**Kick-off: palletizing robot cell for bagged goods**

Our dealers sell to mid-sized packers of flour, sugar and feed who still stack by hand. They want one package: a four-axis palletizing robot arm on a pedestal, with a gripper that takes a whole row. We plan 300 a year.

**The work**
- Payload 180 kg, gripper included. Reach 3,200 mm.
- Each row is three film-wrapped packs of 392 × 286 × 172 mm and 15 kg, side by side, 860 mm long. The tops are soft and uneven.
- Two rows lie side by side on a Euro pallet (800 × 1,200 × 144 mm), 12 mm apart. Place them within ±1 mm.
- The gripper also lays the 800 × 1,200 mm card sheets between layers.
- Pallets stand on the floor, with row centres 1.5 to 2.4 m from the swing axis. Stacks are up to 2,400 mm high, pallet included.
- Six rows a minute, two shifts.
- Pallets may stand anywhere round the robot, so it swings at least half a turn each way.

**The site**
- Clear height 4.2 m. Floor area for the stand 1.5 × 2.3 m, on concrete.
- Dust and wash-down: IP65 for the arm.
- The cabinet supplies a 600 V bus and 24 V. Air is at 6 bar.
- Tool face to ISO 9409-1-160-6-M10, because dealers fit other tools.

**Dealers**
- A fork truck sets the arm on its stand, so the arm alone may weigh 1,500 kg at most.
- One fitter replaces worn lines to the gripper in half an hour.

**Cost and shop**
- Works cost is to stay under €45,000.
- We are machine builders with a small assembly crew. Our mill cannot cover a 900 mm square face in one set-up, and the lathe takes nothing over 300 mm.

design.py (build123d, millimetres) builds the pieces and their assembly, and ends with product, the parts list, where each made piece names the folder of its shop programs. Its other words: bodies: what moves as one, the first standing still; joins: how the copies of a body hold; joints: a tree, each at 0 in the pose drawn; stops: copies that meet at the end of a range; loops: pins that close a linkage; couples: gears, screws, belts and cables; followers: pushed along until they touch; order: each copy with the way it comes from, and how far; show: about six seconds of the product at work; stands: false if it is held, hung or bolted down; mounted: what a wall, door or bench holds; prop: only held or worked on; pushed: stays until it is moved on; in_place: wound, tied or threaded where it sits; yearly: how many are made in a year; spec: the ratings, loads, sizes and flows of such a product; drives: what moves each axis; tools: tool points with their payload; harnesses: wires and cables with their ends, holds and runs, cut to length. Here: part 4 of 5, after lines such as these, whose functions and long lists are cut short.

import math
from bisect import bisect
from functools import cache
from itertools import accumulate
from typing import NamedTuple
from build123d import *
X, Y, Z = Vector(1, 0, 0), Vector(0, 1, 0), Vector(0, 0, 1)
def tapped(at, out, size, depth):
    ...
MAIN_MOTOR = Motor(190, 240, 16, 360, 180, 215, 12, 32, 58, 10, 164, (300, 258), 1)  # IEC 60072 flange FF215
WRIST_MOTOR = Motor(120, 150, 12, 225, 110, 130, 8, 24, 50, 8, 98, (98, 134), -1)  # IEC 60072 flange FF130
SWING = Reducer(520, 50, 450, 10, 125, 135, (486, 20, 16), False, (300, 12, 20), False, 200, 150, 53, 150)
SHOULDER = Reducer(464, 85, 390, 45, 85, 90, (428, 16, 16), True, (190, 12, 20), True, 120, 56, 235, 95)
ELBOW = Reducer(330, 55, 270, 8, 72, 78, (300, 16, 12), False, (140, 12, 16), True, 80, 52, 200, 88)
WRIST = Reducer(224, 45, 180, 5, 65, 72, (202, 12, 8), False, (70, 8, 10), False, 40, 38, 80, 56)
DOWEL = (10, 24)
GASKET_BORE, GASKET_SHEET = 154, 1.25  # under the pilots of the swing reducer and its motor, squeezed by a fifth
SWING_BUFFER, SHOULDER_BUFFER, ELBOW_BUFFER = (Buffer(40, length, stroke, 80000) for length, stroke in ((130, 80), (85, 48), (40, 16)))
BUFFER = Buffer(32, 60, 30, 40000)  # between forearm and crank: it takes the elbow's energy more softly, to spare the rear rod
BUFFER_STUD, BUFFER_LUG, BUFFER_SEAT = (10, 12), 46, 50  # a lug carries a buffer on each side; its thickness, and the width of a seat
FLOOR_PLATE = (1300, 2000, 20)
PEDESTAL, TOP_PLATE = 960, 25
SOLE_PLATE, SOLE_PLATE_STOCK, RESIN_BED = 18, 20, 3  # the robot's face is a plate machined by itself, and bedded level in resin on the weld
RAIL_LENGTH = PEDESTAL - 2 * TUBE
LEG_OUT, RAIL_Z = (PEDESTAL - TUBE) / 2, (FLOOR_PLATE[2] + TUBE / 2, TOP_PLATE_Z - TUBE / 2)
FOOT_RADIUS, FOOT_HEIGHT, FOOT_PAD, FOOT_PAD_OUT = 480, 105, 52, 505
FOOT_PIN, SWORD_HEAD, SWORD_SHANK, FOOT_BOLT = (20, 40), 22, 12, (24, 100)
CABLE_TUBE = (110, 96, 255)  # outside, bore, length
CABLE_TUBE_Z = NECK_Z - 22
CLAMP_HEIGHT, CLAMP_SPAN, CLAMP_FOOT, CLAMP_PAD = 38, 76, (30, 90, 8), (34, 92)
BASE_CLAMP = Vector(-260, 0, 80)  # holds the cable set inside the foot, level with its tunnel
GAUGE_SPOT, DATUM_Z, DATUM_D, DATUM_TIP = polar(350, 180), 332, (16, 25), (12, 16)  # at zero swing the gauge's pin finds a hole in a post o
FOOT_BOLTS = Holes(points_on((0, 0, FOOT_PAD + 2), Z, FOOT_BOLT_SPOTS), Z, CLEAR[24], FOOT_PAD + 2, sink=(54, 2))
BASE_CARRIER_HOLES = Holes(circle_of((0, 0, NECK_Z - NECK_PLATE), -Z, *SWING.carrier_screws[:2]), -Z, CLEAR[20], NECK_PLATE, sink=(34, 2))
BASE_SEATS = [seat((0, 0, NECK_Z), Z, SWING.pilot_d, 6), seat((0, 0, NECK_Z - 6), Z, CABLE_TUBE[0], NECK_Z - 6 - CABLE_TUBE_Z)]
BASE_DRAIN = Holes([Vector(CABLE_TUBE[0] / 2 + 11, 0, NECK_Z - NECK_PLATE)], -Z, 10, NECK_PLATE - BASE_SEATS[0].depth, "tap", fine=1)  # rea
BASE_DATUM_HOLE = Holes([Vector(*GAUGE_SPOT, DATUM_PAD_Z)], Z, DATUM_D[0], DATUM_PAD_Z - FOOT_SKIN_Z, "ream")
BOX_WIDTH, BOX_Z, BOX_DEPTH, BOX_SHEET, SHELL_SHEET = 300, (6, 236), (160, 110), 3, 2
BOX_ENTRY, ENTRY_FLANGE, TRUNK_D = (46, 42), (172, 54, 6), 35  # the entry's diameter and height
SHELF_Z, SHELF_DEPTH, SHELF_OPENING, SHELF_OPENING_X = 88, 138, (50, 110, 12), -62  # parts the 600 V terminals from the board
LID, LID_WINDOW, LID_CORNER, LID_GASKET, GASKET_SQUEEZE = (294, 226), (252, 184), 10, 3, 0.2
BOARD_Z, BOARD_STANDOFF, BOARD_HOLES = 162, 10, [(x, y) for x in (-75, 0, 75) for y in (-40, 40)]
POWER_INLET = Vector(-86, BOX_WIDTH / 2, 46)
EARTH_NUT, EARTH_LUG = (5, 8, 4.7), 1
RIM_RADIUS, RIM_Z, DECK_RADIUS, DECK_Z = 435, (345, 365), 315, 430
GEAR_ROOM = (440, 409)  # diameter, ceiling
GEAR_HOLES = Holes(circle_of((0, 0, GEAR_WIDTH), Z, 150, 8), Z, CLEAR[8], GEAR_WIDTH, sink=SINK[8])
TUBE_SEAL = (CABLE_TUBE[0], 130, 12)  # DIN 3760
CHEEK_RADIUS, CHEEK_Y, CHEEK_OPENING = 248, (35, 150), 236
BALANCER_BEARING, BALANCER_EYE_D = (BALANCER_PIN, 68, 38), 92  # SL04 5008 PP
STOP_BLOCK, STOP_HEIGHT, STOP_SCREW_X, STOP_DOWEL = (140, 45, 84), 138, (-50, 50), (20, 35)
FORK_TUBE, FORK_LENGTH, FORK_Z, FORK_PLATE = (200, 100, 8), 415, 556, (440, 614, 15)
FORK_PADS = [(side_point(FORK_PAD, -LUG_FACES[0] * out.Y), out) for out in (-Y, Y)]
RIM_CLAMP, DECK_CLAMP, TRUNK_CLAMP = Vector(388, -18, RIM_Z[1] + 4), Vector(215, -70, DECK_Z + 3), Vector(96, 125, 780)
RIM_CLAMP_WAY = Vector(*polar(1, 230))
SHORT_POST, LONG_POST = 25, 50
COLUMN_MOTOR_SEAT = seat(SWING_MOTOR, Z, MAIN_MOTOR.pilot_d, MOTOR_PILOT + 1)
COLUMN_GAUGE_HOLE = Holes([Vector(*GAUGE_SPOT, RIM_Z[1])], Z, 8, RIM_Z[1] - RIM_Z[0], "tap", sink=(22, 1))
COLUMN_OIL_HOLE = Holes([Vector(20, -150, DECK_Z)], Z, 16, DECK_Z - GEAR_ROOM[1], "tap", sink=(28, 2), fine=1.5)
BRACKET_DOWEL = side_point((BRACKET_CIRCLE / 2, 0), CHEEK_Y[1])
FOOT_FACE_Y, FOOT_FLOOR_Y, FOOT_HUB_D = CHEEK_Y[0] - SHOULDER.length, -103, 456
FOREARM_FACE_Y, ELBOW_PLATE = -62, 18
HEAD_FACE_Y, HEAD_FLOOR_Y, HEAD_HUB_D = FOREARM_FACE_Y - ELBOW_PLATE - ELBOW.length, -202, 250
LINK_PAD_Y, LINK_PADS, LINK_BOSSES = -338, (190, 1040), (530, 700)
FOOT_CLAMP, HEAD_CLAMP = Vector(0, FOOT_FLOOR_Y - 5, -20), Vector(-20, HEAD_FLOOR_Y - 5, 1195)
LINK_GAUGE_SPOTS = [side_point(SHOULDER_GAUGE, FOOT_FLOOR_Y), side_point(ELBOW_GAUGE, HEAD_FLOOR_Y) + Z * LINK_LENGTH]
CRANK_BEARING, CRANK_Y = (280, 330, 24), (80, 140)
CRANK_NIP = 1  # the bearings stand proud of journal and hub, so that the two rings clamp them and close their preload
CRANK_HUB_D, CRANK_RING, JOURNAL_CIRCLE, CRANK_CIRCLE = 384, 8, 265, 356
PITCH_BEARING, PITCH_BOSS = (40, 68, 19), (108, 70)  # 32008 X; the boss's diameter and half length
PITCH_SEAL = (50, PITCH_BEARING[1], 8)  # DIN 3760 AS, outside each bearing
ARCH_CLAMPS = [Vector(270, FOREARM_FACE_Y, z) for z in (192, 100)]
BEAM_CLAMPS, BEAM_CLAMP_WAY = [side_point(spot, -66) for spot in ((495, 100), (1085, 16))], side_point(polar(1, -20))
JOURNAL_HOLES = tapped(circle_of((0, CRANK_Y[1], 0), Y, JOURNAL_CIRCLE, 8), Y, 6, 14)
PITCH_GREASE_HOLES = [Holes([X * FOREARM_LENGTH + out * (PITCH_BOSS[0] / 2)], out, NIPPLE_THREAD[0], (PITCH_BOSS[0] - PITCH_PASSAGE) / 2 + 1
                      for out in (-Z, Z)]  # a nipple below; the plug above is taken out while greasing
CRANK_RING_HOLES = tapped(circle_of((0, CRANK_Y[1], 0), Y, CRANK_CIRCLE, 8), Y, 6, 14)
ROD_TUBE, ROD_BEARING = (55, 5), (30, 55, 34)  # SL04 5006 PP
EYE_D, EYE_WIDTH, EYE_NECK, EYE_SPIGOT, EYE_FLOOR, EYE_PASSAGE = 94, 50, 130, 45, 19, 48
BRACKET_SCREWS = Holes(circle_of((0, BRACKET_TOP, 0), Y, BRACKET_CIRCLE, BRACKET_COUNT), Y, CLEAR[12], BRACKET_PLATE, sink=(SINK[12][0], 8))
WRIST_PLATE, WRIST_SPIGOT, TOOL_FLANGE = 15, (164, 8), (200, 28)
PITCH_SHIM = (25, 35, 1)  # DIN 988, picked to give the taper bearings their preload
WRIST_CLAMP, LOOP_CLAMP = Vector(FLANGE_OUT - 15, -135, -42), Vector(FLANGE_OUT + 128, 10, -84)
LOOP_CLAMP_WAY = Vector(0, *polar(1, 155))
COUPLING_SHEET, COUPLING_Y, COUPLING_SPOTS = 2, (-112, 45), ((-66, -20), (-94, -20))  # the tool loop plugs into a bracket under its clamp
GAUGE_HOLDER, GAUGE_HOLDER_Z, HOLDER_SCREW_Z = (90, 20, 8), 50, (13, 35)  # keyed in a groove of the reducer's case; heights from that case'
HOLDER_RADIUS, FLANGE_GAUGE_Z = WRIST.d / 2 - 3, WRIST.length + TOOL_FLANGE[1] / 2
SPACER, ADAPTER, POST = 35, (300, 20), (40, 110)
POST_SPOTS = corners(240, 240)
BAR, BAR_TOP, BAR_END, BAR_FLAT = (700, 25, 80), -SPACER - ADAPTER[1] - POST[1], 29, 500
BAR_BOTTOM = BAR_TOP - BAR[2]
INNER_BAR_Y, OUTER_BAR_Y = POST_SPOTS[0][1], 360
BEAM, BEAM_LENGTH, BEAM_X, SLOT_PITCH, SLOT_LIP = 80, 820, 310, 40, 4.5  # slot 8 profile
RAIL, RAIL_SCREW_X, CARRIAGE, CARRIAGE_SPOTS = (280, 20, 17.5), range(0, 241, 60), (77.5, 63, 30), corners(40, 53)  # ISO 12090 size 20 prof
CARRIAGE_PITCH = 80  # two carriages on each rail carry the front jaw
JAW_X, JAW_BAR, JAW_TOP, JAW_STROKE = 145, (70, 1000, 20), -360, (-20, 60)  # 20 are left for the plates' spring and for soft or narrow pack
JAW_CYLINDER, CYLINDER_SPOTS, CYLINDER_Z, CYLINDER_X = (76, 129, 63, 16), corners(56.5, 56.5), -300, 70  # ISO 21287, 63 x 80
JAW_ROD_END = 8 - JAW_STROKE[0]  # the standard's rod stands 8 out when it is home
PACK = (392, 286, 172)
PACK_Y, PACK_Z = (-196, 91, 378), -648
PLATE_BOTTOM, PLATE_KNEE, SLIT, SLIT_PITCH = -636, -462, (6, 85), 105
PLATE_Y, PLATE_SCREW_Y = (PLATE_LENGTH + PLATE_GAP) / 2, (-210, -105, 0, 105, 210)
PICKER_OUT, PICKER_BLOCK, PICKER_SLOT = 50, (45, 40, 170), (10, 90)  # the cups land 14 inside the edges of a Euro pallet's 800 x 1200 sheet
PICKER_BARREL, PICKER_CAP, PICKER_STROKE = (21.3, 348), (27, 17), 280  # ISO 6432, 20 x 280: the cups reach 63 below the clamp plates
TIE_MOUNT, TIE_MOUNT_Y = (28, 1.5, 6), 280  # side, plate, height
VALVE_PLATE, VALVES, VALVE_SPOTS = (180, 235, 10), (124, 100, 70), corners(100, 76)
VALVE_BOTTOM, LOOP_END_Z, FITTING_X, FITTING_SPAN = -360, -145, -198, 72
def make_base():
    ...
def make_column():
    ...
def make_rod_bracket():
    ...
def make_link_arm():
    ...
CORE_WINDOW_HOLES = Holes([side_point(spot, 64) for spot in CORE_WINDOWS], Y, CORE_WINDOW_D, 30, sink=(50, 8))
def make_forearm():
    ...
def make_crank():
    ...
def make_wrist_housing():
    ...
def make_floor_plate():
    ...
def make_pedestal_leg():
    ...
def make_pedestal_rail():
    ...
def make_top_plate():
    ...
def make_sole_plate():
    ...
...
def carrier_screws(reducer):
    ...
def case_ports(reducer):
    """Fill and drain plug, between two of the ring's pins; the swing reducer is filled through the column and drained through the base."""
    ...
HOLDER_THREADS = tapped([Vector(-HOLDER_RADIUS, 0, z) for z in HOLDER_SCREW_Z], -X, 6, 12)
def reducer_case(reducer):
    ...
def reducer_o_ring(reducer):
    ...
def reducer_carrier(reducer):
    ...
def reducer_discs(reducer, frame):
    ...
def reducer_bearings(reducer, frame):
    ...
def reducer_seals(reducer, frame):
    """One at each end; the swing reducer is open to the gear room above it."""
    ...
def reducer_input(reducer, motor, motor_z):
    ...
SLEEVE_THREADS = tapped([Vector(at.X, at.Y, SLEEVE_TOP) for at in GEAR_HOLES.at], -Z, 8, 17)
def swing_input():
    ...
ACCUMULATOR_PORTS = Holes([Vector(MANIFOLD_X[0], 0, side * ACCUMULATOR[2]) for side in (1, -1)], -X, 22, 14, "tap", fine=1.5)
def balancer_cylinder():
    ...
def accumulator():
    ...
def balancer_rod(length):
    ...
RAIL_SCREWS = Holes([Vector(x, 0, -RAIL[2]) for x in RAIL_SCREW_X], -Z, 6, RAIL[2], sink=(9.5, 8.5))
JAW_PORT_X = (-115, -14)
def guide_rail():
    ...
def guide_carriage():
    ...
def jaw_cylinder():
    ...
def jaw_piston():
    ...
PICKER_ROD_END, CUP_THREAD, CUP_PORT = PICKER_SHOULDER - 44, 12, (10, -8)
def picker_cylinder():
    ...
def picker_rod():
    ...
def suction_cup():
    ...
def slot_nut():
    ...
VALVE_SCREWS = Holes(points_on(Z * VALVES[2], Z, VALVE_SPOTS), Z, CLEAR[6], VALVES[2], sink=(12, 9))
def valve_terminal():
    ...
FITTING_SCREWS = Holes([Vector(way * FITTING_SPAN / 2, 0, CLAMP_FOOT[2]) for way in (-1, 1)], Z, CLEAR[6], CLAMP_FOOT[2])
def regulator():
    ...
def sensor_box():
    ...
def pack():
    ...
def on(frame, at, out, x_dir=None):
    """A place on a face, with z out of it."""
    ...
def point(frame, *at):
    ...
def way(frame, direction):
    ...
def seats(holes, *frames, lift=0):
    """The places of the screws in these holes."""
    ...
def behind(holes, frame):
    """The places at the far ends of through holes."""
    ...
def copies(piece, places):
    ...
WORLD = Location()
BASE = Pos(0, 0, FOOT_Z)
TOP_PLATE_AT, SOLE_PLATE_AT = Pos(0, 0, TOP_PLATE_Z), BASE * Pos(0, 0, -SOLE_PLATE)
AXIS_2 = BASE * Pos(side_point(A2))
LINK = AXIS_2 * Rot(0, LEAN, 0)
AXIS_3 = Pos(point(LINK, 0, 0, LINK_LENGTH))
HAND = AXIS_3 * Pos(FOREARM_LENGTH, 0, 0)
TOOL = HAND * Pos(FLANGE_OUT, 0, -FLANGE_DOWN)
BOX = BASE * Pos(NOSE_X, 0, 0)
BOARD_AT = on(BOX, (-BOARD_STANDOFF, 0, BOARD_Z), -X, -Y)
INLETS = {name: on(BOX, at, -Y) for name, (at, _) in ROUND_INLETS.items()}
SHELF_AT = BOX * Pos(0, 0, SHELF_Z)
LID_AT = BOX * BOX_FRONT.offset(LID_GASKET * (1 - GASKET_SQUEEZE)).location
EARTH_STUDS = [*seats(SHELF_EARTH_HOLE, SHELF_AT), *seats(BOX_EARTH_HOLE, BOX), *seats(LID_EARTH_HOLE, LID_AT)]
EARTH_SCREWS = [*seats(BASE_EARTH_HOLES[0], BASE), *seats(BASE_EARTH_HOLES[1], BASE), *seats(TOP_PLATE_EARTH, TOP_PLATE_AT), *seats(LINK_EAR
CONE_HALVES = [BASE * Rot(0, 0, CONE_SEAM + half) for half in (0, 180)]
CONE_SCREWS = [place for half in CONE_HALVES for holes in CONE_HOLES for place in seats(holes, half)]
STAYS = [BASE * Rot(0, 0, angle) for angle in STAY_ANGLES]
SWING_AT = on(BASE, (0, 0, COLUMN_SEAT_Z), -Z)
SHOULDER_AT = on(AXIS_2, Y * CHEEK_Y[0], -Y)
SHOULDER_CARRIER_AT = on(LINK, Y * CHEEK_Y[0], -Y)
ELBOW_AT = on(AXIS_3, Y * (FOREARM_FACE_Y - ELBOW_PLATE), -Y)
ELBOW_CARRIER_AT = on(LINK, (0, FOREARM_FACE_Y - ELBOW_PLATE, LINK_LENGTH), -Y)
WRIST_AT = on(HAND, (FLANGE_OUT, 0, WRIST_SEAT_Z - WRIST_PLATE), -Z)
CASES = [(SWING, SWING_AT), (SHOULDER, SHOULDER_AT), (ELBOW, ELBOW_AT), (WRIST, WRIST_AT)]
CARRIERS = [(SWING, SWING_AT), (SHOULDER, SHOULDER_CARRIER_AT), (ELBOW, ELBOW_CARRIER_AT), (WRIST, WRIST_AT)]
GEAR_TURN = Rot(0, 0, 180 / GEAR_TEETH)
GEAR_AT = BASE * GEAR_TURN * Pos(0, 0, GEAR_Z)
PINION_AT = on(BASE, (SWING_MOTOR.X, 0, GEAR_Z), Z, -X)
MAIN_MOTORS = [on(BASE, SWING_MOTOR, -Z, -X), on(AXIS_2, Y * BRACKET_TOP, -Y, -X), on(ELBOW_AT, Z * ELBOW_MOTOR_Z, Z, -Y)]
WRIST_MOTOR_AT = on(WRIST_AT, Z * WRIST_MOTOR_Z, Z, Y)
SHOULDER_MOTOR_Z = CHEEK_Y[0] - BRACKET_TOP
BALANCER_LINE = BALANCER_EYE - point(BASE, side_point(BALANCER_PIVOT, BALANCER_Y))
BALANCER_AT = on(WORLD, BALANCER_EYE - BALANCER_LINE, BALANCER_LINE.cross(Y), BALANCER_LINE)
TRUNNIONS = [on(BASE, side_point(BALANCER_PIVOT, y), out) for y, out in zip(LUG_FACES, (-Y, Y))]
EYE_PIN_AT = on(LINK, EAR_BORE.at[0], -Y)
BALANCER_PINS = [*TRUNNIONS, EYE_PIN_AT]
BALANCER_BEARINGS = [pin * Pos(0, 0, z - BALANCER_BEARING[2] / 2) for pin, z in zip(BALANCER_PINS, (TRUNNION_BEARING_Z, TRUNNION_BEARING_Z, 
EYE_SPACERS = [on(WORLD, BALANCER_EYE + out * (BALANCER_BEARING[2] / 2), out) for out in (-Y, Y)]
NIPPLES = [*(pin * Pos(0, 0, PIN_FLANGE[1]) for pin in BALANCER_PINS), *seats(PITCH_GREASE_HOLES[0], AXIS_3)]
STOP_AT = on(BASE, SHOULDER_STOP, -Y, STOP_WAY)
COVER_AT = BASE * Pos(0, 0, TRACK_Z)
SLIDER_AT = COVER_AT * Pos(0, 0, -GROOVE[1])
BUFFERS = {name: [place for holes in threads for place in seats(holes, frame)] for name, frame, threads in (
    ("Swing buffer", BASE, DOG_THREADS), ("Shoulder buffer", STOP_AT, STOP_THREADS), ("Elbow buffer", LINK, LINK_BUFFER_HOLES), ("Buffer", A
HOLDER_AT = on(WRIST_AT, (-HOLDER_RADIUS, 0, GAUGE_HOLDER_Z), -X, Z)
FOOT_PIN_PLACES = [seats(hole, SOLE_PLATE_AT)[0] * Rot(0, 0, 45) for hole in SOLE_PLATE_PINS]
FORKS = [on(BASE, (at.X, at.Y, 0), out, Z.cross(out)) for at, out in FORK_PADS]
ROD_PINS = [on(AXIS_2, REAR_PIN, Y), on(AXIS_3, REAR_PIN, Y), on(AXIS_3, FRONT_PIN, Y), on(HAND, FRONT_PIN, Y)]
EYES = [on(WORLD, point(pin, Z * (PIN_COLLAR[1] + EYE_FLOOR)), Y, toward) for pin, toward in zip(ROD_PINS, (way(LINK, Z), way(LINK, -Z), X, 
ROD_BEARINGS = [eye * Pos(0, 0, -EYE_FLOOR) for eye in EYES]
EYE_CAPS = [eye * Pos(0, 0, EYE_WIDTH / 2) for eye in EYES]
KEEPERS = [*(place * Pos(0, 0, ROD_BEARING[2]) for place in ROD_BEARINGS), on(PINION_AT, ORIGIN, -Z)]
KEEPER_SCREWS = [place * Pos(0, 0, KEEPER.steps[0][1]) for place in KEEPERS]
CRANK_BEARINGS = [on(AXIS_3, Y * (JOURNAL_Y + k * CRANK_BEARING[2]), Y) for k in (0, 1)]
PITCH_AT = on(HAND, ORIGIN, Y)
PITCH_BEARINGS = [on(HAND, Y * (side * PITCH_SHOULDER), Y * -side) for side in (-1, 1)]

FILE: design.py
PITCH_SEALS = [on(HAND, Y * (side * (PITCH_BOSS[1] - PITCH_SEAL[2])), Y * side) for side in (-1, 1)]

ADAPTER_AT = TOOL * Pos(0, 0, -SPACER - ADAPTER[1])
HALVES = [TOOL, TOOL * Rot(0, 0, 180)]  # the front jaw's half of the gripper, and the rear jaw's
INNER_BARS = [half * Pos(0, -INNER_BAR_Y, BAR_BOTTOM) for half in HALVES]
OUTER_BARS = [TOOL * Pos(0, side * OUTER_BAR_Y, BAR_BOTTOM) for side in (-1, 1)]
ANGLE_AT = INNER_BARS[0] * Pos(CYLINDER_X, 0, 0)
JAW_CYLINDER_AT = TOOL * Pos(CYLINDER_X, -INNER_BAR_Y, CYLINDER_Z)
JAW_BAR_AT, FIXED_JAW_AT = (half * Pos(JAW_X, 0, JAW_TOP - JAW_BAR[2]) for half in HALVES)
JAW_LUG_AT = TOOL * Pos(JAW_X, -INNER_BAR_Y, JAW_TOP)
HANGERS, JAW_POSTS = ([half * Pos(JAW_X, side * OUTER_BAR_Y, JAW_TOP) for side in (-1, 1)] for half in HALVES)
CARRIAGES = [hanger * Pos(x, 0, BAR_BOTTOM - JAW_TOP) for hanger in HANGERS for x in (-CARRIAGE_PITCH, 0)]
PLATES = [half * Pos(0, side * PLATE_Y, 0) for half in HALVES for side in (-1, 1)]
PICKERS = [half * Pos(BEAM_X, side * (BEAM_LENGTH + PICKER_BLOCK[1]) / 2, BAR_BOTTOM - BEAM / 2) for half in HALVES for side in (-1, 1)]
PICKER_AXES = [place * Pos(PICKER_OUT, 0, 0) for place in PICKERS]
PICKER_FACES = [place * Rot(0, 0, 180 * (k % 2)) for k, place in enumerate(PICKERS)]
VALVE_PLATE_AT = on(TOOL, X * (BEAM_X + BEAM / 2), X)
VALVES_AT = VALVE_PLATE_AT * Pos(VALVE_CENTRE)
SENSOR_BOX_AT, REGULATOR_AT = (bar * Pos(FITTING_X, 0, BAR[2]) for bar in INNER_BARS)


class Clamp(NamedTuple):
    kind: str
    body: str
    foot: Location  # on the casting, x along the conduit
    post: float = 0
    sheet: float = 0  # of a bracket between post and clamp

    @property
    def place(self):
        return self.foot * Pos(0, 0, self.post + self.sheet)


CLAMP_BORES = {"Trunk clamp": TRUNK_D, "Conduit clamp": 43, "Inner clamp": 39, "Loop clamp": 23}
CLAMPS = {
    "base": Clamp("Trunk clamp", "base", on(BASE, BASE_CLAMP, -Z, X)),
    "trunk": Clamp("Trunk clamp", "column", on(BASE, TRUNK_CLAMP, -X, Y), LONG_POST),
    "deck": Clamp("Inner clamp", "column", on(BASE, DECK_CLAMP, Z, -Y)),
    "rim": Clamp("Conduit clamp", "column", on(BASE, RIM_CLAMP, Z, RIM_CLAMP_WAY), SHORT_POST),
    "foot": Clamp("Inner clamp", "link arm", on(LINK, FOOT_CLAMP, -Y, Z), LONG_POST),
    "head": Clamp("Inner clamp", "link arm", on(LINK, HEAD_CLAMP, -Y, Z), SHORT_POST),
    "low": Clamp("Conduit clamp", "link arm", on(LINK, (0, LINK_PAD_Y, LINK_PADS[0]), -Y, Z), LONG_POST),
    "high": Clamp("Conduit clamp", "link arm", on(LINK, (0, LINK_PAD_Y, LINK_PADS[1]), -Y, Z), LONG_POST),
    "outer arch": Clamp("Conduit clamp", "forearm", on(AXIS_3, ARCH_CLAMPS[0], -Y, X), LONG_POST),
    "inner arch": Clamp("Inner clamp", "forearm", on(AXIS_3, ARCH_CLAMPS[1], -Y, X), LONG_POST),
    **{name: Clamp("Conduit clamp", "forearm", on(AXIS_3, at, -Y, BEAM_CLAMP_WAY), LONG_POST) for name, at in zip(("root", "beam"), BEAM_CLAMPS)},
    "wrist": Clamp("Conduit clamp", "wrist", on(HAND, WRIST_CLAMP, -Y, X), LONG_POST),
    "loop": Clamp("Loop clamp", "wrist", on(HAND, LOOP_CLAMP, X, LOOP_CLAMP_WAY), LONG_POST, COUPLING_SHEET),
    "loop end": Clamp("Loop clamp", "gripper", on(VALVE_PLATE_AT, (0, LOOP_END_Z, VALVE_PLATE[2]), Z, -Y)),
}
COUPLING_AT = CLAMPS["loop"].foot * Pos(0, 0, LONG_POST)
LOOP_SOCKET, LOOP_COUPLING = seats(COUPLING_HOLES, COUPLING_AT)


def gasket_in(pilot):
    return copies(plain_ring(GASKET_BORE, pilot.d, GASKET_SHEET), seats(pilot, BASE, lift=-pilot.depth))


def clamps(kind):
    return [clamp.place * conduit_clamp(CLAMP_BORES[kind]) for clamp in CLAMPS.values() if clamp.kind == kind]


def clamp_feet(post):
    return [clamp.foot for clamp in CLAMPS.values() if clamp.post == post]


def clamp_screws(post):
    return copies(cap_screw(6, 20 + post), seats(clamp_holes(CLAMP_FOOT[2]), *(clamp.place for clamp in CLAMPS.values() if clamp.post == post)))


SCREWS = {  # socket cap screws: size, length; all are class 10.9 and set with thread locker, which is not listed as a join
    "Swing carrier screw": (20, 55), "Swing case screw": (16, 80), "Gear screw": (8, 25), "Pinion screw": (12, 30), "Main motor screw": (12, 30),
    "Shoulder case screw": (16, 100), "Shoulder carrier screw": (20, 140), "Bracket screw": (12, 35), "Elbow case screw": (12, 100), "Elbow carrier screw": (16, 90),
    "Ring screw": (6, 20), "Rod pin screw": (12, 100), "Rear pin screw": (12, 110), "Cap screw": (5, 25), "Balancer screw": (8, 20), "Stop screw": (20, 90),
    "Track screw": (12, 35), "Stay screw": (6, 16), "Fork screw": (16, 35), "Jaw post screw": (12, 140),
    "Pitch flange screw": (8, 25), "Pitch screw": (12, 40), "Wrist case screw": (8, 80), "Wrist motor screw": (8, 20), "Flange screw": (10, 25),
    "Box screw": (6, 20), "Inlet screw": (4, 10), "Board screw": (3, 6), "Tool screw": (10, 70), "Post screw": (12, 150), "Bar screw": (8, 40), "Rail screw": (5, 20),
    "Hanger screw": (6, 100), "Carriage screw": (6, 40), "Lug screw": (8, 25), "Piston screw": (10, 80), "Angle screw": (8, 25), "Cylinder screw": (8, 25), "Plate screw": (8, 20),
    "Picker screw": (8, 60), "Hook screw": (10, 40), "Valve plate screw": (8, 20), "Valve screw": (6, 70), "Fitting screw": (6, 20)}


def screws(name, places):
    return copies(cap_screw(*SCREWS[name]), places)


if __name__ == "__main__":
    assembly = Compound(children=[
        WORLD * make_floor_plate(),  # Floor plate-1
        *copies(make_pedestal_leg(), [Rot(0, 0, 90 * k) * Pos(LEG_OUT, -LEG_OUT, FLOOR_PLATE[2]) for k in range(4)]),  # Pedestal leg
        *copies(make_pedestal_rail(), [on(Rot(0, 0, 90 * k), (-up * RAIL_LENGTH / 2, -LEG_OUT, z), X * up, -Z * up) for z, up in zip(RAIL_Z, (-1, 1)) for k in range(4)]),  # Pedestal rail
        TOP_PLATE_AT * make_top_plate(),  # Top plate-1
        TOP_PLATE_AT * Pos(0, 0, TOP_PLATE) * resin_bed(),  # Resin bed-1
        SOLE_PLATE_AT * make_sole_plate(),  # Sole plate-1
        FOOT_PIN_PLACES[0] * Pos(0, 0, 1 - SOLE_PLATE) * dowel(*FOOT_PIN),  # Foot pin-1
        FOOT_PIN_PLACES[1] * sword_pin(),  # Sword pin-1
        BASE * make_base(),  # Base-1
        *copies(plain_ring(25, 44, 4), seats(FOOT_BOLTS, BASE)),  # Foot washer
        *copies(foot_bolt(), seats(FOOT_BOLTS, BASE, lift=4)),  # Foot bolt
        BASE * Pos(0, 0, CABLE_TUBE_Z) * make_guard_tube(),  # Guard tube-1
        BASE * Pos(0, 0, CABLE_TUBE_Z + CABLE_TUBE[2]) * round_grommet(CABLE_TUBE[1], 12, 6),  # Tube grommet-1
        SHELF_AT * Pos(SHELF_OPENING_X, 0, SHELL_SHEET) * box_grommet(),  # Box grommet-1
        *copies(drain_plug(), seats(BASE_DRAIN, BASE) + seats(PITCH_GREASE_HOLES[1], AXIS_3)),  # Drain plug
        *gasket_in(BASE_SEATS[0]),  # Base gasket
        *gasket_in(COLUMN_MOTOR_SEAT),  # Motor gasket
        *copies(make_cone_stay(), STAYS),  # Cone stay
        *screws("Stay screw", seats(STAY_SCREWS, *STAYS)),  # Stay screw
        BASE * Pos(BASE_DATUM_HOLE.at[0]) * make_datum_post(),  # Datum post-1
        SLIDER_AT * make_stop_slider(),  # Stop slider-1
        COVER_AT * make_track_cover(),  # Track cover-1
        *screws("Track screw", seats(COVER_SCREWS, COVER_AT)),  # Track screw
        *copies(make_base_cone(), CONE_HALVES),  # Base cone
        *copies(button_screw(6, 10), CONE_SCREWS),  # Cone screw
        BOX * make_connector_box(),  # Connector box-1
        BOX * make_box_shell(),  # Box shell-1
        SHELF_AT * make_box_shelf(),  # Box shelf-1
        on(BOX, X * -BOX_SHEET, -X, -Y) * cable_entry(),  # Cable entry-1
        *screws("Box screw", seats(BOX_SCREWS, BOX, lift=ENTRY_FLANGE[2])),  # Box screw
        *copies(plain_ring(3, 4.2, BOARD_STANDOFF), seats(BOX_STANDOFFS, BOX, lift=-BOX_SHEET)),  # Standoff
        BOARD_AT * make_resolver_board(),  # Resolver board-1
        *screws("Board screw", seats(BOARD_SCREWS, BOARD_AT)),  # Board screw
        on(BOX, POWER_INLET, Y) * power_inlet(),  # Motor inlet-1
        *screws("Inlet screw", seats(BOX_INLET_HOLES, BOX, lift=4)),  # Inlet screw
        INLETS["data"] * panel_socket(25),  # Data socket-1
        INLETS["tool"] * panel_socket(16),  # Tool socket-1
        *copies(panel_socket(16, 7), [INLETS["air"], LOOP_COUPLING]),  # Air coupling
        LOOP_SOCKET * panel_socket(16),  # Loop socket-1
        COUPLING_AT * make_coupling_bracket(),  # Coupling bracket-1
        on(INLETS["data"], Z * -BOX_SHEET, -Z) * nut(25, 30, 4),  # Data socket nut-1
        *copies(nut(16, 19, 4), [on(INLETS[name], Z * -BOX_SHEET, -Z) for name in ("tool", "air")] + behind(COUPLING_HOLES, COUPLING_AT)),  # Socket nut
        *copies(clinch_nut(4), behind(BOX_INLET_HOLES, BOX)),  # Inlet nut
        *copies(button_screw(5, 16), behind(SHELF_EARTH_HOLE, SHELF_AT) + behind(BOX_EARTH_HOLE, BOX) + behind(LID_EARTH_HOLE, LID_AT)),  # Earth stud
        *copies(nut(*EARTH_NUT), [place * Pos(0, 0, z) for place in EARTH_STUDS for z in (0, EARTH_NUT[2] + EARTH_LUG)]),  # Earth nut
        *copies(button_screw(6, 12), [place * Pos(0, 0, EARTH_LUG) for place in EARTH_SCREWS]),  # Earth screw
        *copies(clinch_nut(5), behind(SHELL_HOLES, BOX)),  # Lid nut
        LID_AT * Pos(0, 0, -LID_GASKET) * make_lid_gasket(),  # Lid gasket-1
        LID_AT * make_box_lid(),  # Box lid-1
        *copies(button_screw(5, 12), seats(LID_HOLES, LID_AT)),  # Lid screw
        SWING_AT * reducer_case(SWING),  # Swing reducer case-1
        SWING_AT * reducer_carrier(SWING),  # Swing reducer carrier-1
        GEAR_TURN * SWING_AT * swing_input(),  # Swing reducer input-1
        *reducer_discs(SWING, SWING_AT),  # Swing reducer disc
        *reducer_bearings(SWING, SWING_AT),  # Swing reducer bearing
        *reducer_seals(SWING, SWING_AT),  # Swing reducer seal
        SWING_AT * reducer_o_ring(SWING),  # Swing reducer O-ring-1
        SHOULDER_AT * reducer_case(SHOULDER),  # Shoulder reducer case-1
        SHOULDER_CARRIER_AT * reducer_carrier(SHOULDER),  # Shoulder reducer carrier-1
        MAIN_MOTORS[1] * Pos(0, 0, -SHOULDER_MOTOR_Z) * reducer_input(SHOULDER, MAIN_MOTOR, SHOULDER_MOTOR_Z),  # Shoulder reducer input-1
        *reducer_discs(SHOULDER, SHOULDER_CARRIER_AT),  # Shoulder reducer disc
        *reducer_bearings(SHOULDER, SHOULDER_AT),  # Shoulder reducer bearing
        *reducer_seals(SHOULDER, SHOULDER_AT),  # Shoulder reducer seal
        SHOULDER_AT * reducer_o_ring(SHOULDER),  # Shoulder reducer O-ring-1
        ELBOW_AT * reducer_case(ELBOW),  # Elbow reducer case-1
        ELBOW_CARRIER_AT * reducer_carrier(ELBOW),  # Elbow reducer carrier-1
        MAIN_MOTORS[2] * Pos(0, 0, -ELBOW_MOTOR_Z) * reducer_input(ELBOW, MAIN_MOTOR, ELBOW_MOTOR_Z),  # Elbow reducer input-1
        *reducer_discs(ELBOW, ELBOW_CARRIER_AT),  # Elbow reducer disc
        *reducer_bearings(ELBOW, ELBOW_AT),  # Elbow reducer bearing
        *reducer_seals(ELBOW, ELBOW_AT),  # Elbow reducer seal
        ELBOW_AT * reducer_o_ring(ELBOW),  # Elbow reducer O-ring-1
        WRIST_AT * reducer_case(WRIST),  # Wrist reducer case-1
        WRIST_AT * reducer_carrier(WRIST),  # Wrist reducer carrier-1
        WRIST_MOTOR_AT * Pos(0, 0, -WRIST_MOTOR_Z) * reducer_input(WRIST, WRIST_MOTOR, WRIST_MOTOR_Z),  # Wrist reducer input-1
        *reducer_discs(WRIST, WRIST_AT),  # Wrist reducer disc
        *reducer_bearings(WRIST, WRIST_AT),  # Wrist reducer bearing
        *reducer_seals(WRIST, WRIST_AT),  # Wrist reducer seal
        WRIST_AT * reducer_o_ring(WRIST),  # Wrist reducer O-ring-1
        *copies(oil_plug(), [place for reducer, at in CASES for port in case_ports(reducer) for place in seats(port, at)] + seats(COLUMN_OIL_HOLE, BASE)),  # Oil plug
        *copies(gauge_cartridge(RIM_Z[1] - COLUMN_GAUGE_HOLE.sink[1] - DATUM_Z), seats(COLUMN_GAUGE_HOLE, BASE)),  # Swing gauge
        on(LINK, LINK_GAUGE_SPOTS[0], -Y) * gauge_cartridge(CHEEK_Y[0] - SHOULDER.body - FOOT_FLOOR_Y),  # Shoulder gauge-1
        on(LINK, LINK_GAUGE_SPOTS[1], -Y) * gauge_cartridge(FOREARM_FACE_Y - ELBOW_PLATE - ELBOW.body - HEAD_FLOOR_Y),  # Elbow gauge-1
        HOLDER_AT * make_gauge_holder(),  # Gauge holder-1
        *copies(button_screw(6, 16), seats(HOLDER_SCREWS, HOLDER_AT)),  # Holder screw
        *copies(gauge_cartridge(HOLDER_RADIUS + GAUGE_HOLDER[2] - TOOL_FLANGE[0] / 2), seats(HOLDER_THREAD, HOLDER_AT)),  # Gauge cartridge
        *copies(dowel(*DOWEL), [at * Pos(reducer.dowel, 0, reducer.length - DOWEL[1] / 2) for reducer, at in CARRIERS]),  # Dowel
        *copies(dowel(*DOWEL), [place * Pos(0, 0, -DOWEL[1] / 2) for place in (on(AXIS_2, BRACKET_DOWEL, Y), TOOL * Pos(ISO_DOWEL))]),  # Dowel
        *copies(motor_housing(MAIN_MOTOR), MAIN_MOTORS),  # Main motor housing
        *copies(motor_cap(MAIN_MOTOR), MAIN_MOTORS),  # Main motor cap
        *copies(motor_stator(MAIN_MOTOR), MAIN_MOTORS),  # Main motor stator
        *copies(motor_rotor(MAIN_MOTOR), MAIN_MOTORS),  # Main motor rotor
        *copies(motor_brake(MAIN_MOTOR), MAIN_MOTORS),  # Main motor brake
        *copies(motor_resolver(MAIN_MOTOR), MAIN_MOTORS),  # Main motor resolver
        *motor_bearings(MAIN_MOTOR, *MAIN_MOTORS),  # Main motor bearing
        *screws("Main motor screw", seats(motor_screws(MAIN_MOTOR), *MAIN_MOTORS)),  # Main motor screw
        WRIST_MOTOR_AT * motor_housing(WRIST_MOTOR),  # Wrist motor housing-1
        WRIST_MOTOR_AT * motor_cap(WRIST_MOTOR),  # Wrist motor cap-1
        WRIST_MOTOR_AT * motor_stator(WRIST_MOTOR),  # Wrist motor stator-1
        WRIST_MOTOR_AT * motor_rotor(WRIST_MOTOR),  # Wrist motor rotor-1
        WRIST_MOTOR_AT * motor_brake(WRIST_MOTOR),  # Wrist motor brake-1
        WRIST_MOTOR_AT * motor_resolver(WRIST_MOTOR),  # Wrist motor resolver-1
        *motor_bearings(WRIST_MOTOR, WRIST_MOTOR_AT),  # Wrist motor bearing
        *screws("Wrist motor screw", seats(motor_screws(WRIST_MOTOR), WRIST_MOTOR_AT)),  # Wrist motor screw
        *screws("Swing carrier screw", seats(BASE_CARRIER_HOLES, BASE)),  # Swing carrier screw
        *screws("Swing case screw", seats(case_screws(SWING), SWING_AT)),  # Swing case screw
        GEAR_AT * make_centre_gear(),  # Centre gear-1
        *screws("Gear screw", seats(GEAR_HOLES, GEAR_AT)),  # Gear screw
        PINION_AT * make_swing_pinion(),  # Swing pinion-1
        *copies(make_keeper(), KEEPERS),  # Keeper
        *screws("Pinion screw", KEEPER_SCREWS[4:]),  # Pinion screw
        BASE * make_column(),  # Column-1
        BASE * Pos(0, 0, GEAR_ROOM[1]) * shaft_seal(*TUBE_SEAL),  # Tube seal-1
        *copies(make_fork_plate(), FORKS),  # Fork plate
        *copies(make_fork_pocket(), [on(fork, (-FORK_LENGTH / 2, FORK_Z, FORK_PLATE[2] + FORK_TUBE[0] / 2), X, Z) for fork in FORKS]),  # Fork pocket
        *screws("Fork screw", seats(FORK_HOLES, *FORKS)),  # Fork screw
        *screws("Shoulder case screw", seats(case_screws(SHOULDER), SHOULDER_AT)),  # Shoulder case screw
        *screws("Shoulder carrier screw", seats(carrier_screws(SHOULDER), SHOULDER_CARRIER_AT)),  # Shoulder carrier screw
        AXIS_2 * make_rod_bracket(),  # Rod bracket-1
        *screws("Bracket screw", seats(BRACKET_SCREWS, AXIS_2)),  # Bracket screw
        LINK * make_link_arm(),  # Link arm-1
        STOP_AT * make_shoulder_stop(),  # Shoulder stop-1
        *screws("Stop screw", seats(STOP_SCREWS, STOP_AT)),  # Stop screw
        STOP_AT * Pos(0, 0, -STOP_DOWEL[1] / 2) * dowel(*STOP_DOWEL),  # Stop dowel-1
        *copies(stop_buffer(SWING_BUFFER), BUFFERS["Swing buffer"]),  # Swing buffer
        *copies(stop_buffer(SHOULDER_BUFFER), BUFFERS["Shoulder buffer"]),  # Shoulder buffer
        *copies(stop_buffer(ELBOW_BUFFER), BUFFERS["Elbow buffer"]),  # Elbow buffer
        *copies(stop_buffer(BUFFER), BUFFERS["Buffer"]),  # Buffer
        BALANCER_AT * balancer_cylinder(),  # Balancer cylinder-1
        *copies(accumulator(), seats(ACCUMULATOR_PORTS, BALANCER_AT)),  # Accumulator
        BALANCER_AT * balancer_rod(BALANCER_LINE.length),  # Balancer rod-1
        BALANCER_AT * make_balancer_hood(),  # Balancer hood-1
        *copies(button_screw(6, 12), seats(HOOD_HOLES, BALANCER_AT)),  # Hood screw
        *copies(make_trunnion_pin(), TRUNNIONS),  # Trunnion pin
        EYE_PIN_AT * make_eye_pin(),  # Eye pin-1
        *copies(make_eye_spacer(), EYE_SPACERS),  # Eye spacer
        *screws("Balancer screw", seats(EYE_PIN.holes[0], *BALANCER_PINS)),  # Balancer screw
        *copies(bearing(BALANCER_BEARING, False), BALANCER_BEARINGS),  # Balancer bearing inner
        *copies(bearing(BALANCER_BEARING, True), BALANCER_BEARINGS),  # Balancer bearing outer
        *copies(grease_nipple(), NIPPLES),  # Grease nipple

        AXIS_3 * make_forearm(),  # Forearm-1
        *copies(sealing_cap(), seats(CORE_WINDOW_HOLES, AXIS_3)),  # Sealing cap
        ELBOW_AT * make_elbow_motor_plate(),  # Elbow motor plate-1
        *screws("Elbow case screw", seats(case_screws(ELBOW), ELBOW_AT)),  # Elbow case screw
        *screws("Elbow carrier screw", seats(carrier_screws(ELBOW), ELBOW_CARRIER_AT)),  # Elbow carrier screw
        AXIS_3 * make_crank(),  # Crank-1
        *copies(bearing(CRANK_BEARING, False), CRANK_BEARINGS),  # Crank bearing inner
        *copies(bearing(CRANK_BEARING, True), CRANK_BEARINGS),  # Crank bearing outer
        *copies(bearing(PITCH_BEARING, False), PITCH_BEARINGS),  # Pitch bearing inner
        *copies(bearing(PITCH_BEARING, True), PITCH_BEARINGS),  # Pitch bearing outer
        *copies(shaft_seal(*PITCH_SEAL), PITCH_SEALS),  # Pitch seal
        *copies(bearing(ROD_BEARING, False), ROD_BEARINGS),  # Rod bearing inner
        *copies(bearing(ROD_BEARING, True), ROD_BEARINGS),  # Rod bearing outer
        on(AXIS_3, Y * (CRANK_Y[1] + CRANK_NIP), Y) * make_journal_ring(),  # Journal ring-1
        on(AXIS_3, Y * (CRANK_Y[1] + CRANK_NIP), Y) * make_crank_ring(),  # Crank ring-1
        *screws("Ring screw", seats(JOURNAL_HOLES, AXIS_3, lift=CRANK_NIP + CRANK_RING) + seats(CRANK_RING_HOLES, AXIS_3, lift=CRANK_NIP + CRANK_RING)),  # Ring screw
        *copies(make_rear_pin(), ROD_PINS[:2]),  # Rear pin
        *copies(make_rod_pin(), ROD_PINS[2:]),  # Rod pin
        *copies(make_rod_eye(), EYES),  # Rod eye
        on(EYES[0], X * EYE_NECK, X) * make_rear_rod(),  # Rear rod-1
        on(EYES[2], X * EYE_NECK, X) * make_upper_rod(),  # Upper rod-1
        *screws("Rear pin screw", KEEPER_SCREWS[:2]),  # Rear pin screw
        *screws("Rod pin screw", KEEPER_SCREWS[2:4]),  # Rod pin screw
        *copies(make_eye_cap(), EYE_CAPS),  # Eye cap
        *screws("Cap screw", seats(EYE_CAP.holes[0], *EYE_CAPS)),  # Cap screw
        HAND * make_wrist_housing(),  # Wrist housing-1
        PITCH_AT * make_pitch_shaft(),  # Pitch shaft-1
        PITCH_AT * Pos(0, 0, PITCH_SHAFT.start - PITCH_SHIM[2]) * plain_ring(*PITCH_SHIM),  # Pitch shim-1
        PITCH_AT * make_pitch_sleeve(),  # Pitch sleeve-1
        *screws("Pitch flange screw", seats(PITCH_SHAFT.holes[0], PITCH_AT)),  # Pitch flange screw
        *screws("Pitch screw", [on(PITCH_AT, Z * PITCH_SLEEVE.bores[0][1], -Z)]),  # Pitch screw
        WRIST_AT * make_wrist_motor_plate(),  # Wrist motor plate-1
        *screws("Wrist case screw", seats(case_screws(WRIST), WRIST_AT)),  # Wrist case screw
        TOOL * make_tool_flange(),  # Tool flange-1
        *screws("Flange screw", seats(FLANGE_SCREWS, TOOL)),  # Flange screw
        TOOL * make_gripper_spacer(),  # Gripper spacer-1
        ADAPTER_AT * make_adapter_plate(),  # Adapter plate-1
        *screws("Tool screw", seats(ADAPTER_SCREWS, ADAPTER_AT)),  # Tool screw
        *copies(make_frame_post(), [TOOL * Pos(*spot, BAR_TOP) for spot in POST_SPOTS]),  # Frame post
        *screws("Post screw", seats(POST_SCREWS, ADAPTER_AT)),  # Post screw
        *copies(make_inner_bar(), INNER_BARS),  # Inner bar
        *copies(make_outer_bar(), OUTER_BARS),  # Outer bar
        *copies(make_long_beam(), [on(half, (BEAM_X, 0, BAR_BOTTOM - BEAM / 2), Y) for half in HALVES]),  # Long beam
        *screws("Bar screw", seats(BAR_SCREWS, *INNER_BARS, *OUTER_BARS)),  # Bar screw
        *copies(slot_nut(), [place * Rot(0, 0, 90) for place in seats(BAR_SCREWS, *INNER_BARS, *OUTER_BARS, lift=-BAR_END)]),  # Slot nut
        *copies(slot_nut(), seats(VALVE_PLATE_SCREWS, VALVE_PLATE_AT, lift=-VALVE_PLATE[2])),  # Slot nut
        *copies(guide_rail(), OUTER_BARS),  # Guide rail
        *screws("Rail screw", seats(RAIL_SCREWS, *OUTER_BARS)),  # Rail screw
        *copies(guide_carriage(), CARRIAGES),  # Guide carriage
        *copies(make_jaw_hanger(), HANGERS),  # Jaw hanger
        *screws("Carriage screw", seats(HANGER_ARM_HOLES, *HANGERS)),  # Carriage screw
        JAW_BAR_AT * make_jaw_bar(),  # Jaw bar-1
        *screws("Hanger screw", seats(JAW_HANGER_SCREWS, JAW_BAR_AT)),  # Hanger screw
        JAW_LUG_AT * make_jaw_lug(),  # Jaw lug-1
        *screws("Lug screw", seats(JAW_LUG_SCREWS, JAW_BAR_AT)),  # Lug screw
        *screws("Piston screw", seats(LUG_SCREW, JAW_LUG_AT)),  # Piston screw
        ANGLE_AT * make_cylinder_angle(),  # Cylinder angle-1
        *screws("Angle screw", seats(ANGLE_SCREWS, ANGLE_AT)),  # Angle screw
        *screws("Cylinder screw", seats(CYLINDER_SCREWS, ANGLE_AT)),  # Cylinder screw
        JAW_CYLINDER_AT * jaw_cylinder(),  # Jaw cylinder-1
        JAW_CYLINDER_AT * jaw_piston(),  # Jaw piston-1
        JAW_CYLINDER_AT * Pos(JAW_ROD_END, 0, 0) * Rot(0, 90, 0) * make_rod_spacer(),  # Rod spacer-1
        *copies(make_jaw_post(), JAW_POSTS),  # Jaw post
        FIXED_JAW_AT * make_fixed_jaw_bar(),  # Fixed jaw bar-1
        *screws("Jaw post screw", seats(JAW_POST_SCREWS, FIXED_JAW_AT)),  # Jaw post screw
        *copies(make_clamp_plate(), PLATES),  # Clamp plate
        *screws("Plate screw", seats(PLATE_SCREWS, *PLATES)),  # Plate screw
        *copies(make_grip_pad(), [on(plate, (PACK[0] / 2, 0, PLATE_BOTTOM), X) for plate in PLATES]),  # Grip pad
        *copies(make_picker_block(), PICKERS),  # Picker block
        *screws("Picker screw", seats(PICKER_SCREWS, *PICKER_FACES)),  # Picker screw
        *copies(picker_cylinder(), PICKER_AXES),  # Picker cylinder
        *copies(picker_rod(), PICKER_AXES),  # Picker rod
        *copies(nut(PICKER_NOSE[0], *PICKER_NUT), [on(place, Z * PICKER_BOTTOM, -Z) for place in PICKER_AXES]),  # Picker nut
        *copies(suction_cup(), [place * Pos(0, 0, PICKER_ROD_END) for place in PICKER_AXES]),  # Suction cup
        *copies(tie_mount(), [on(half, (BEAM_X + BEAM / 2, side * TIE_MOUNT_Y, BAR_BOTTOM - BEAM / 2), X, Y) for half in HALVES for side in (-1, 1)]),  # Tie mount
        *copies(make_hose_hook(), [on(OUTER_BARS[0], at - Y * BAR[1], -X, -Y) for at in HOOK_SCREWS.at]),  # Hose hook
        *screws("Hook screw", seats(HOOK_SCREWS, OUTER_BARS[0])),  # Hook screw
        VALVE_PLATE_AT * make_valve_plate(),  # Valve plate-1
        *screws("Valve plate screw", seats(VALVE_PLATE_SCREWS, VALVE_PLATE_AT)),  # Valve plate screw
        VALVES_AT * valve_terminal(),  # Valve terminal-1
        *screws("Valve screw", seats(VALVE_SCREWS, VALVES_AT)),  # Valve screw
        REGULATOR_AT * regulator(),  # Regulator-1
        SENSOR_BOX_AT * sensor_box(),  # Sensor box-1
        *screws("Fitting screw", seats(FITTING_SCREWS, REGULATOR_AT, SENSOR_BOX_AT)),  # Fitting screw
        *clamps("Trunk clamp"),  # Trunk clamp
        *clamps("Conduit clamp"),  # Conduit clamp
        *clamps("Inner clamp"),  # Inner clamp
        *clamps("Loop clamp"),  # Loop clamp
        *copies(make_short_post(), clamp_feet(SHORT_POST)),  # Short post
        *copies(make_long_post(), clamp_feet(LONG_POST)),  # Long post
        *clamp_screws(0),  # Clamp screw
        *clamp_screws(SHORT_POST),  # Short post screw
        *clamp_screws(LONG_POST),  # Long post screw
        *copies(pack(), [TOOL * Pos(0, y, PACK_Z + PACK[2] / 2) for y in PACK_Y]),  # Pack
    ])


# ================================================================ product
def named(piece, *numbers):
    return [f"{piece}-{n}" for n in numbers or (1,)]


def run(piece, count, first=1):
    return named(piece, *range(first, first + count))


def each(*pieces):
    return [f"{piece}-1" for piece in pieces]


def made(material, finish, *names):
    return {name: {"folder": name.lower().replace(" ", "_"), "material": material, "finish": finish} for name in names}


def bought(name, finish, grams, material="steel", threads=()):
    return {"bought": name, "finish": finish, "material": material, "grams": round(grams), **({"threads": list(threads)} if threads else {})}


def female(*patterns):
    return [{"male": False, "d": holes.d, "pitch": holes.pitch, "from": at - holes.out * holes.sink[1], "to": at - holes.out * holes.depth} for holes in patterns for at in holes.at]


def thread(d, pitch, z0, z1, male=True):
    return [{"male": male, "d": d, "pitch": pitch, "from": [0, 0, z0], "to": [0, 0, z1]}]


def motor_pieces(kind, motor, name, kg):
    parts = {"housing": ("black paint", 0.27, "aluminium"), "cap": ("black paint", 0.02, "aluminium"), "stator": ("copper", 0.36, "steel"), "rotor": ("steel", 0.22, "steel"),
             "brake": ("blackened steel", 0.1, "steel"), "resolver": ("brass", 0.01, "steel"), "bearing": ("steel", 0.01, "steel")}
    return {f"{kind} motor {part}": bought(name, finish, 1000 * kg * share, material, female(tapped([Z * motor.shaft], Z, motor.screw, 28)) * (part == "rotor"))
            for part, (finish, share, material) in parts.items()}


def reducer_pieces(axis, reducer, rating, kg, finish):
    name = f"{'hollow' if reducer is SWING else 'sealed'} cycloidal reducer {reducer.ratio}:1, {rating} N m, with main bearings, in oil"
    return {f"{axis} reducer case": bought(name, finish, 380 * kg, threads=female(*case_ports(reducer), *[HOLDER_THREADS] * (reducer is WRIST))),
            f"{axis} reducer carrier": bought(name, "blackened steel", 380 * kg, threads=[] if reducer.through else female(carrier_screws(reducer))),
            f"{axis} reducer input": bought(name, "steel", (45 if reducer is SWING else 22) * kg, threads=female(SLEEVE_THREADS) * (reducer is SWING)),
            f"{axis} reducer disc": bought(name, "steel", 72 * kg), f"{axis} reducer bearing": bought(name, "steel", 36 * kg),
            f"{axis} reducer seal": bought(name, "black rubber", 1.8 * kg, "rubber FKM"), f"{axis} reducer O-ring": bought(name, "black rubber", 8, "rubber NBR")}


def motor_stands(kind, n=1):
    return [f"{kind} motor {part}-{n}" for part in ("housing", "cap", "stator", "brake", "resolver")] + run(f"{kind} motor bearing", 2, 2 * n - 1)


def motor_unit(kind, n=1):
    return motor_stands(kind, n) + named(f"{kind} motor rotor", n)


def case_side(axis):
    return each(f"{axis} reducer case", f"{axis} reducer O-ring") + run(f"{axis} reducer seal", 1 if axis == "Swing" else 2) + run(f"{axis} reducer bearing", 2)


def carrier_side(axis):
    return each(f"{axis} reducer carrier") + run(f"{axis} reducer disc", 2)


def reducer_unit(axis):
    return case_side(axis) + carrier_side(axis) + each(f"{axis} reducer input")


def rings(kind, *numbers):
    return named(f"{kind} bearing inner", *numbers) + named(f"{kind} bearing outer", *numbers)


def pin_set(*numbers):
    """Eyes 1 and 2 stand on rear pins, 3 and 4 on rod pins."""
    return [copy for n in numbers for pin, k in [("Rear pin", n) if n < 3 else ("Rod pin", n - 2)] for copy in (f"{pin}-{k}", f"{pin} screw-{k}", f"Rod bearing inner-{n}", f"Keeper-{n}")]


def eye_set(*numbers):
    return [copy for n in numbers for copy in (f"Rod eye-{n}", f"Rod bearing outer-{n}", f"Eye cap-{n}", *run("Cap screw", 4, 4 * n - 3))]


def clamp_copies(name):
    """A clamp's post, the clamp itself and its two screws."""
    clamp, before = CLAMPS[name], list(CLAMPS.values())[:list(CLAMPS).index(name)]
    post, n = {0: "", SHORT_POST: "Short post", LONG_POST: "Long post"}[clamp.post], sum(other.post == clamp.post for other in before) + 1
    return named(post, n) if post else [], named(clamp.kind, sum(other.kind == clamp.kind for other in before) + 1), run(f"{post or 'Clamp'} screw", 2, 2 * n - 1)


def clamps_on(body):
    return [copy for name, clamp in CLAMPS.items() if clamp.body == body for step in clamp_copies(name) for copy in step]


def put(names, source=None, travel=60):
    return {"put": [names] if isinstance(names, str) else names, **({"from": source, "travel": travel} if source else {})}


def drive_in(name, count, source, first=1):
    return put(run(name, count, first), source, SCREWS[name][1] + 2)


def into_box(names, *moves):
    """In through the lid's opening; the moves lead from the place to in front of it."""
    return {"put": names, "path": [*moves, X * -BOX_DEPTH[0]]}


def group(name, source, travel, *steps):
    return [{"group": name, "steps": list(steps)}, put(f"@{name}", source, travel)]


def fit_clamps(*names):
    return [put(step, way(CLAMPS[name].foot, Z), 22 + CLAMPS[name].post) for name in names for step in clamp_copies(name) if step]


def fit_plugs(n):
    reducer, at = CASES[n - 1]
    return [put(f"Oil plug-{k}", way(at, port.out), 16) for k, port in enumerate(case_ports(reducer), 2 * n - 3)] + [put(f"Dowel-{n}", way(at, Z), 16)]


def fit_rod(tube, pin, first):
    ends, along = (first, first + 1), way(EYES[first - 1], X)
    return [put(run(pin, 2), Y, 40),
            *group(tube.lower(), Y, 50, put(f"{tube}-1"), put(f"Rod eye-{first}", -along), put(f"Rod eye-{first + 1}", along), *(put(rings("Rod", n), Y, 45) for n in ends)),
            put(named("Keeper", *ends), Y, 20), drive_in(f"{pin} screw", 2, Y), put(named("Eye cap", *ends), Y, 25), drive_in("Cap screw", 8, Y, 4 * first - 3)]


def fit_buffers(name):
    return [put(f"{name}-{n}", way(at, Z), BUFFER_STUD[1] + 2) for n, at in enumerate(BUFFERS[name], 1)]


def fit_nipples(*numbers):
    return [put(f"Grease nipple-{n}", way(NIPPLES[n - 1], Z), 8) for n in numbers]


def fit_cone():
    return [*(put(f"Base cone-{n}", way(half, Y), FOOT_RADIUS) for n, half in enumerate(CONE_HALVES, 1)), *(put(f"Cone screw-{n}", way(at, Z), 12) for n, at in enumerate(CONE_SCREWS, 1))]


def fit_couplings():
    (post, *clamp), along = fit_clamps("loop"), way(COUPLING_AT, X)
    return [post, *group("couplings", X, 50, put("Coupling bracket-1"), put(["Loop socket-1", "Air coupling-2"], -along, 20), put(named("Socket nut", 3, 4), along, 40)), *clamp]


def fit_earth_stud(n):
    out = way(EARTH_STUDS[n - 1], Z)
    return [put(f"Earth stud-{n}", -out, 20), put(f"Earth nut-{2 * n - 1}", out, 20)]


def fit_fork_pocket(n):
    out = FORK_PADS[n - 1][1]
    return [*group(f"fork pocket {n}", out, 40, put(f"Fork plate-{n}"), put(f"Fork pocket-{n}", out)), drive_in("Fork screw", 4, out, 4 * n - 3)]


def fit_guide(n):
    """An outer bar with its rail; the carriages are run on from its front end."""
    count = len(RAIL_SCREW_X)
    return group(f"guide {n}", Z, 60, put(f"Outer bar-{n}"), put(f"Guide rail-{n}", -Z), drive_in("Rail screw", count, -Z, count * (n - 1) + 1),
                 *(put(copy, X, RAIL[0]) for copy in run("Guide carriage", 2, 2 * n - 1)))


def fit_plates(n):
    return [put(run("Clamp plate", 2, 2 * n - 1), -Z), drive_in("Plate screw", 10, -Z, 10 * n - 9), put(run("Grip pad", 2, 2 * n - 1), way(HALVES[n - 1], -X))]


def counted(counts):
    return [copy for piece, count in counts.items() for copy in run(piece, count)]


def hinge(name, parent, child, at, axis=Y, **more):
    return {"name": name, "type": "hinge", "on": parent, "moves": child, "at": at.position, "axis": axis, **more}


def slide(name, parent, child, at, axis, limits):
    return {"name": name, "type": "slide", "on": parent, "moves": child, "at": at.position, "axis": way(at, axis), "range": list(limits)}


def geared(joint, rotor, axis, ratio):
    return {"follows": rotor, "drive": joint, "ratio": ratio, "between": each(f"{axis} reducer input", f"{axis} reducer carrier"), "unit": True}


def servo(joint, kind, n, ratio, peak, speed):
    """Rated: the motor's stall torque through the gearing, at 85 % efficiency. Peak: the reducer's limit."""
    return {"joint": joint, "by": [f"{kind} motor stator-{n}", f"{kind} motor rotor-{n}"], "rated": round(0.85 * STALL_TORQUE[kind] * ratio, -1), "peak": peak, "speed": speed, "brake": True}


STALL_TORQUE = {"Main": 27, "Wrist": 8}  # N m
ORANGE, BLACK, DARK = "#d9642a paint", "#1d1d1f paint", "#46474d paint"
# Upright, the accumulators hold 1.7 l of gas at 140 bar over a tenth of oil. With the link arm level the rod has drawn 253 mm and 0.4 l:
# 203 bar after a fast move and 183 once cooled, which take 6700 and 6050 of the shoulder's 9200 N m.
BALANCER = "hydropneumatic balancer cylinder 60/40 x 310, its eye and trunnions bored for bearings, two 0.95 l accumulators, gauge and bursting disc, rated 250 bar"
JAW_DRIVE = "compact air cylinder ISO 21287 63 x 80, with check valves and position switch"
PICKER = "double-acting air cylinder ISO 6432 20 x 280, axial rear port"
BEARINGS = {"Crank": ("sealed thin-section angular contact bearing 280 x 330 x 24, of a pair matched back to back for light preload", 1700),
            "Pitch": ("taper roller bearing 32008 X", 140), "Rod": ("sealed double-row cylindrical roller bearing SL04 5006 PP, 30 x 55 x 34, 67 kN static", 175),
            "Balancer": ("sealed double-row cylindrical roller bearing SL04 5008 PP, 40 x 68 x 38, 105 kN static, greased through its inner ring", 265)}
PICKER_JOINTS = [f"picker {n}" for n in range(1, 5)]


def held(name):
    place = CLAMPS[name].place
    return {"by": clamp_copies(name)[1][0], "at": point(place, Z * CLAMP_HEIGHT), "along": way(place, X)}


def breakout(frame, at, along):
    return {"at": point(frame, at), "along": way(frame, Vector(along).normalized())}


def led(frame, *spots):
    return [point(frame, spot) for spot in spots]


def end(copy, by, frame, at, out, **more):
    return {"on": copy, "by": by, "at": point(frame, at), "out": way(frame, out), **more}


def motor_ends(axis, copy, motor, frame):
    return {f"{name} {axis}": end(copy, plug, frame, motor_socket(motor, which), Y * motor.hand, keyed=f"coded insert, marked for axis {axis}")
            for which, (name, plug) in enumerate((("motor", "M23 6"), ("resolver", "M23 12")))}


def motor_cables(axis, mm2, amps):
    """On the M23 power plug, pin 3 is the leading earth contact; the screens lie on the plugs' shells and on the cable entry."""
    power = [(f"U{axis}", 1, "brown", amps), (f"V{axis}", 2, "black", amps), (f"W{axis}", 6, "grey", amps), (f"BRAKE{axis}", 4, "red", 2), (f"BRAKE{axis}_0V", 5, "blue", 2)]
    signal = zip(resolver_nets(axis), (10, 7, 1, 2, 11, 12, 8, 9, 3), ("white", "brown", "green", "yellow", "grey", "pink", "red", "blue", "black"))
    return [{"kind": f"6x{mm2} screened robot cable 600 V", "from": "motor inlet", "to": f"motor {axis}",
             "cores": [["PE", f"PE{axis}", "3", "green-yellow", 0], *([net, str(k), str(pin), colour, load] for k, (net, pin, colour, load) in enumerate(power, 6 * axis - 5))]},
            {"kind": "5x2x0.25 screened twisted pair robot cable", "d": 6.5, "from": f"board {axis}", "to": f"resolver {axis}",
             "cores": [[net, str(k), str(pin), colour, 0.05] for k, (net, pin, colour) in enumerate(signal, 1)]}]


def cores(nets_and_colours, amps):
    return [[net, str(pin), str(pin), colour, amps] for pin, (net, colour) in enumerate(nets_and_colours, 1)]


def tool_lines(bus, air):
    """The gripper's bus cable and air hose, each between two ends."""
    return [{"kind": "3x2x0.34 screened twisted pair robot cable", "d": 6.2, "from": bus[0], "to": bus[1], "cores": cores(zip(CAN_NETS, ("grey", *BUS_COLOURS)), 0.5)},
            {"kind": "blue PU hose 8x6", "d": 8, "from": air[0], "to": air[1]}]


def on_stud(n, out):
    return {"on": f"Earth stud-{n}", "by": "ring M5", "at": point(EARTH_STUDS[n - 1], Z * EARTH_NUT[2]), "out": out, "row": way(EARTH_STUDS[n - 1], Z)}


def under_screw(n, out):
    return {"on": f"Earth screw-{n}", "by": "ring M6", "at": EARTH_SCREWS[n - 1].position, "out": out, "row": way(EARTH_SCREWS[n - 1], Z)}


def earth_strap(name, first, last, length):
    return {"name": name, "after": "Tool screw-1", "ends": {"first": first, "last": last}, "runs": [["first", length, "last"]], "wires": [["PE", "first.1", "last.1", EARTH_WIRE]]}


def single(name, cable, d, first, last, *via, holds=()):
    """One hose or ready-made cable on the gripper."""
    return {"name": name, "ends": {"first": first, "last": last}, "holds": dict(holds), "runs": [["first", *via, "last"]], "cables": [{"kind": cable, "d": d, "from": "first", "to": "last"}]}


def tie(copy, frame, at, along):
    return {"tie": copy, "at": point(frame, at), "along": way(frame, along)}


def valve_port(x, z, by="fitting"):
    return end("Valve terminal-1", by, VALVES_AT, (x, VALVES[1] / 2, z), Y)


def picker_hoses(n):
    """Three hoses: one lowers the cup, one lifts it, and one comes from its ejector."""
    at = PICKER_AXES[n - 1].position - TOOL.position
    side, front, cylinder = math.copysign(1, at.Y), math.copysign(1, at.X), f"Picker cylinder-{n}"
    inward = Y * -side
    ends = {"valves": end("Valve terminal-1", "fitting", VALVES_AT, (side * VALVES[0] / 2, 20, 18 if front > 0 else 48), X * side, row=Z, pitch=14),
            "down": end(cylinder, "fitting", TOOL, at + Z * (PICKER_SHOULDER + PICKER_BARREL[1]), Z),
            "up": end(cylinder, "fitting", TOOL, at + Z * PICKER_PORT.at[0].Z + inward * (PICKER_CAP[0] / 2), inward),
            "cup": end(f"Suction cup-{n}", "fitting", TOOL, at + Z * (PICKER_ROD_END + CUP_PORT[1]) + inward * CUP_PORT[0], inward)}
    holds = {"beam": tie(f"Tie mount-{n}", TOOL, (front * (BEAM_X + BEAM / 2 + TIE_MOUNT[2] + 7), side * TIE_MOUNT_Y, at.Z), -inward),
             "barrel": tie(cylinder, TOOL, (at.X, at.Y - side * (PICKER_BARREL[0] / 2 + 3.5), -120), Z)}
    feed = [230]
    if front < 0:
        holds |= {name: tie(f"Outer bar-{1 if side < 0 else 2}", TOOL, (x, side * OUTER_BAR_Y, BAR_TOP + 7), -X) for name, x in (("front", 170), ("rear", -170))}
        feed = [490, *led(TOOL, (405, side * 190, -240), (320, side * 320, -170)), "front", 345, "rear", 420, *led(TOOL, (-270, side * 315, -165), (-330, side * 215, -200), (-370, side * 200, -260))]
    return {"name": f"Picker {n} air", "ends": ends, "holds": holds,
            "runs": [{"via": ["valves", *feed, "beam"], "cover": "ties"}, ["beam", 150, "up"],
                     ["beam", 240, *led(TOOL, (front * 370, side * 350, -250), (at.X, side * 400, -180)), "barrel", 315, *led(TOOL, (at.X, side * 360, 40), (at.X, side * 395, 76)), "down"],
                     ["beam", 490, *led(TOOL, (front * 395, side * 340, -320), (front * 455, side * 310, -465), (front * 400, side * 300, -420)), "cup"]],
            "cables": [{"kind": "blue PU hose 6x4", "d": 6, "from": "valves", "to": port} for port in ("down", "up", "cup")]}


def jaw_hose(port, length):
    mouth = Vector(JAW_PORT_X[port], -JAW_CYLINDER[0] / 2 - 14, 0)
    return single(f"Jaw {('opening', 'closing')[port]} air", "blue PU hose 6x4", 6, valve_port(14 * port - 55, 52), end("Jaw cylinder-1", "fitting", JAW_CYLINDER_AT, mouth, -Y), length,
                  *led(TOOL, (435, -110, -215 + 12 * port), (315, -210 - 14 * port, -222), (190, -250 - 14 * port, -270)), *led(JAW_CYLINDER_AT, mouth - Y * 55))


def sensor_port(z):
    return end("Sensor box-1", "M8 4", SENSOR_BOX_AT, (0, 16, z), Y, keyed="numbered ports")


def regulator_hose(name, z, side, length, *spots):
    return single(name, "blue PU hose 8x6", 8, valve_port(30, z), end("Regulator-1", "fitting", REGULATOR_AT, (0, 25 * side, 90), Y * side), length, *led(TOOL, *spots))
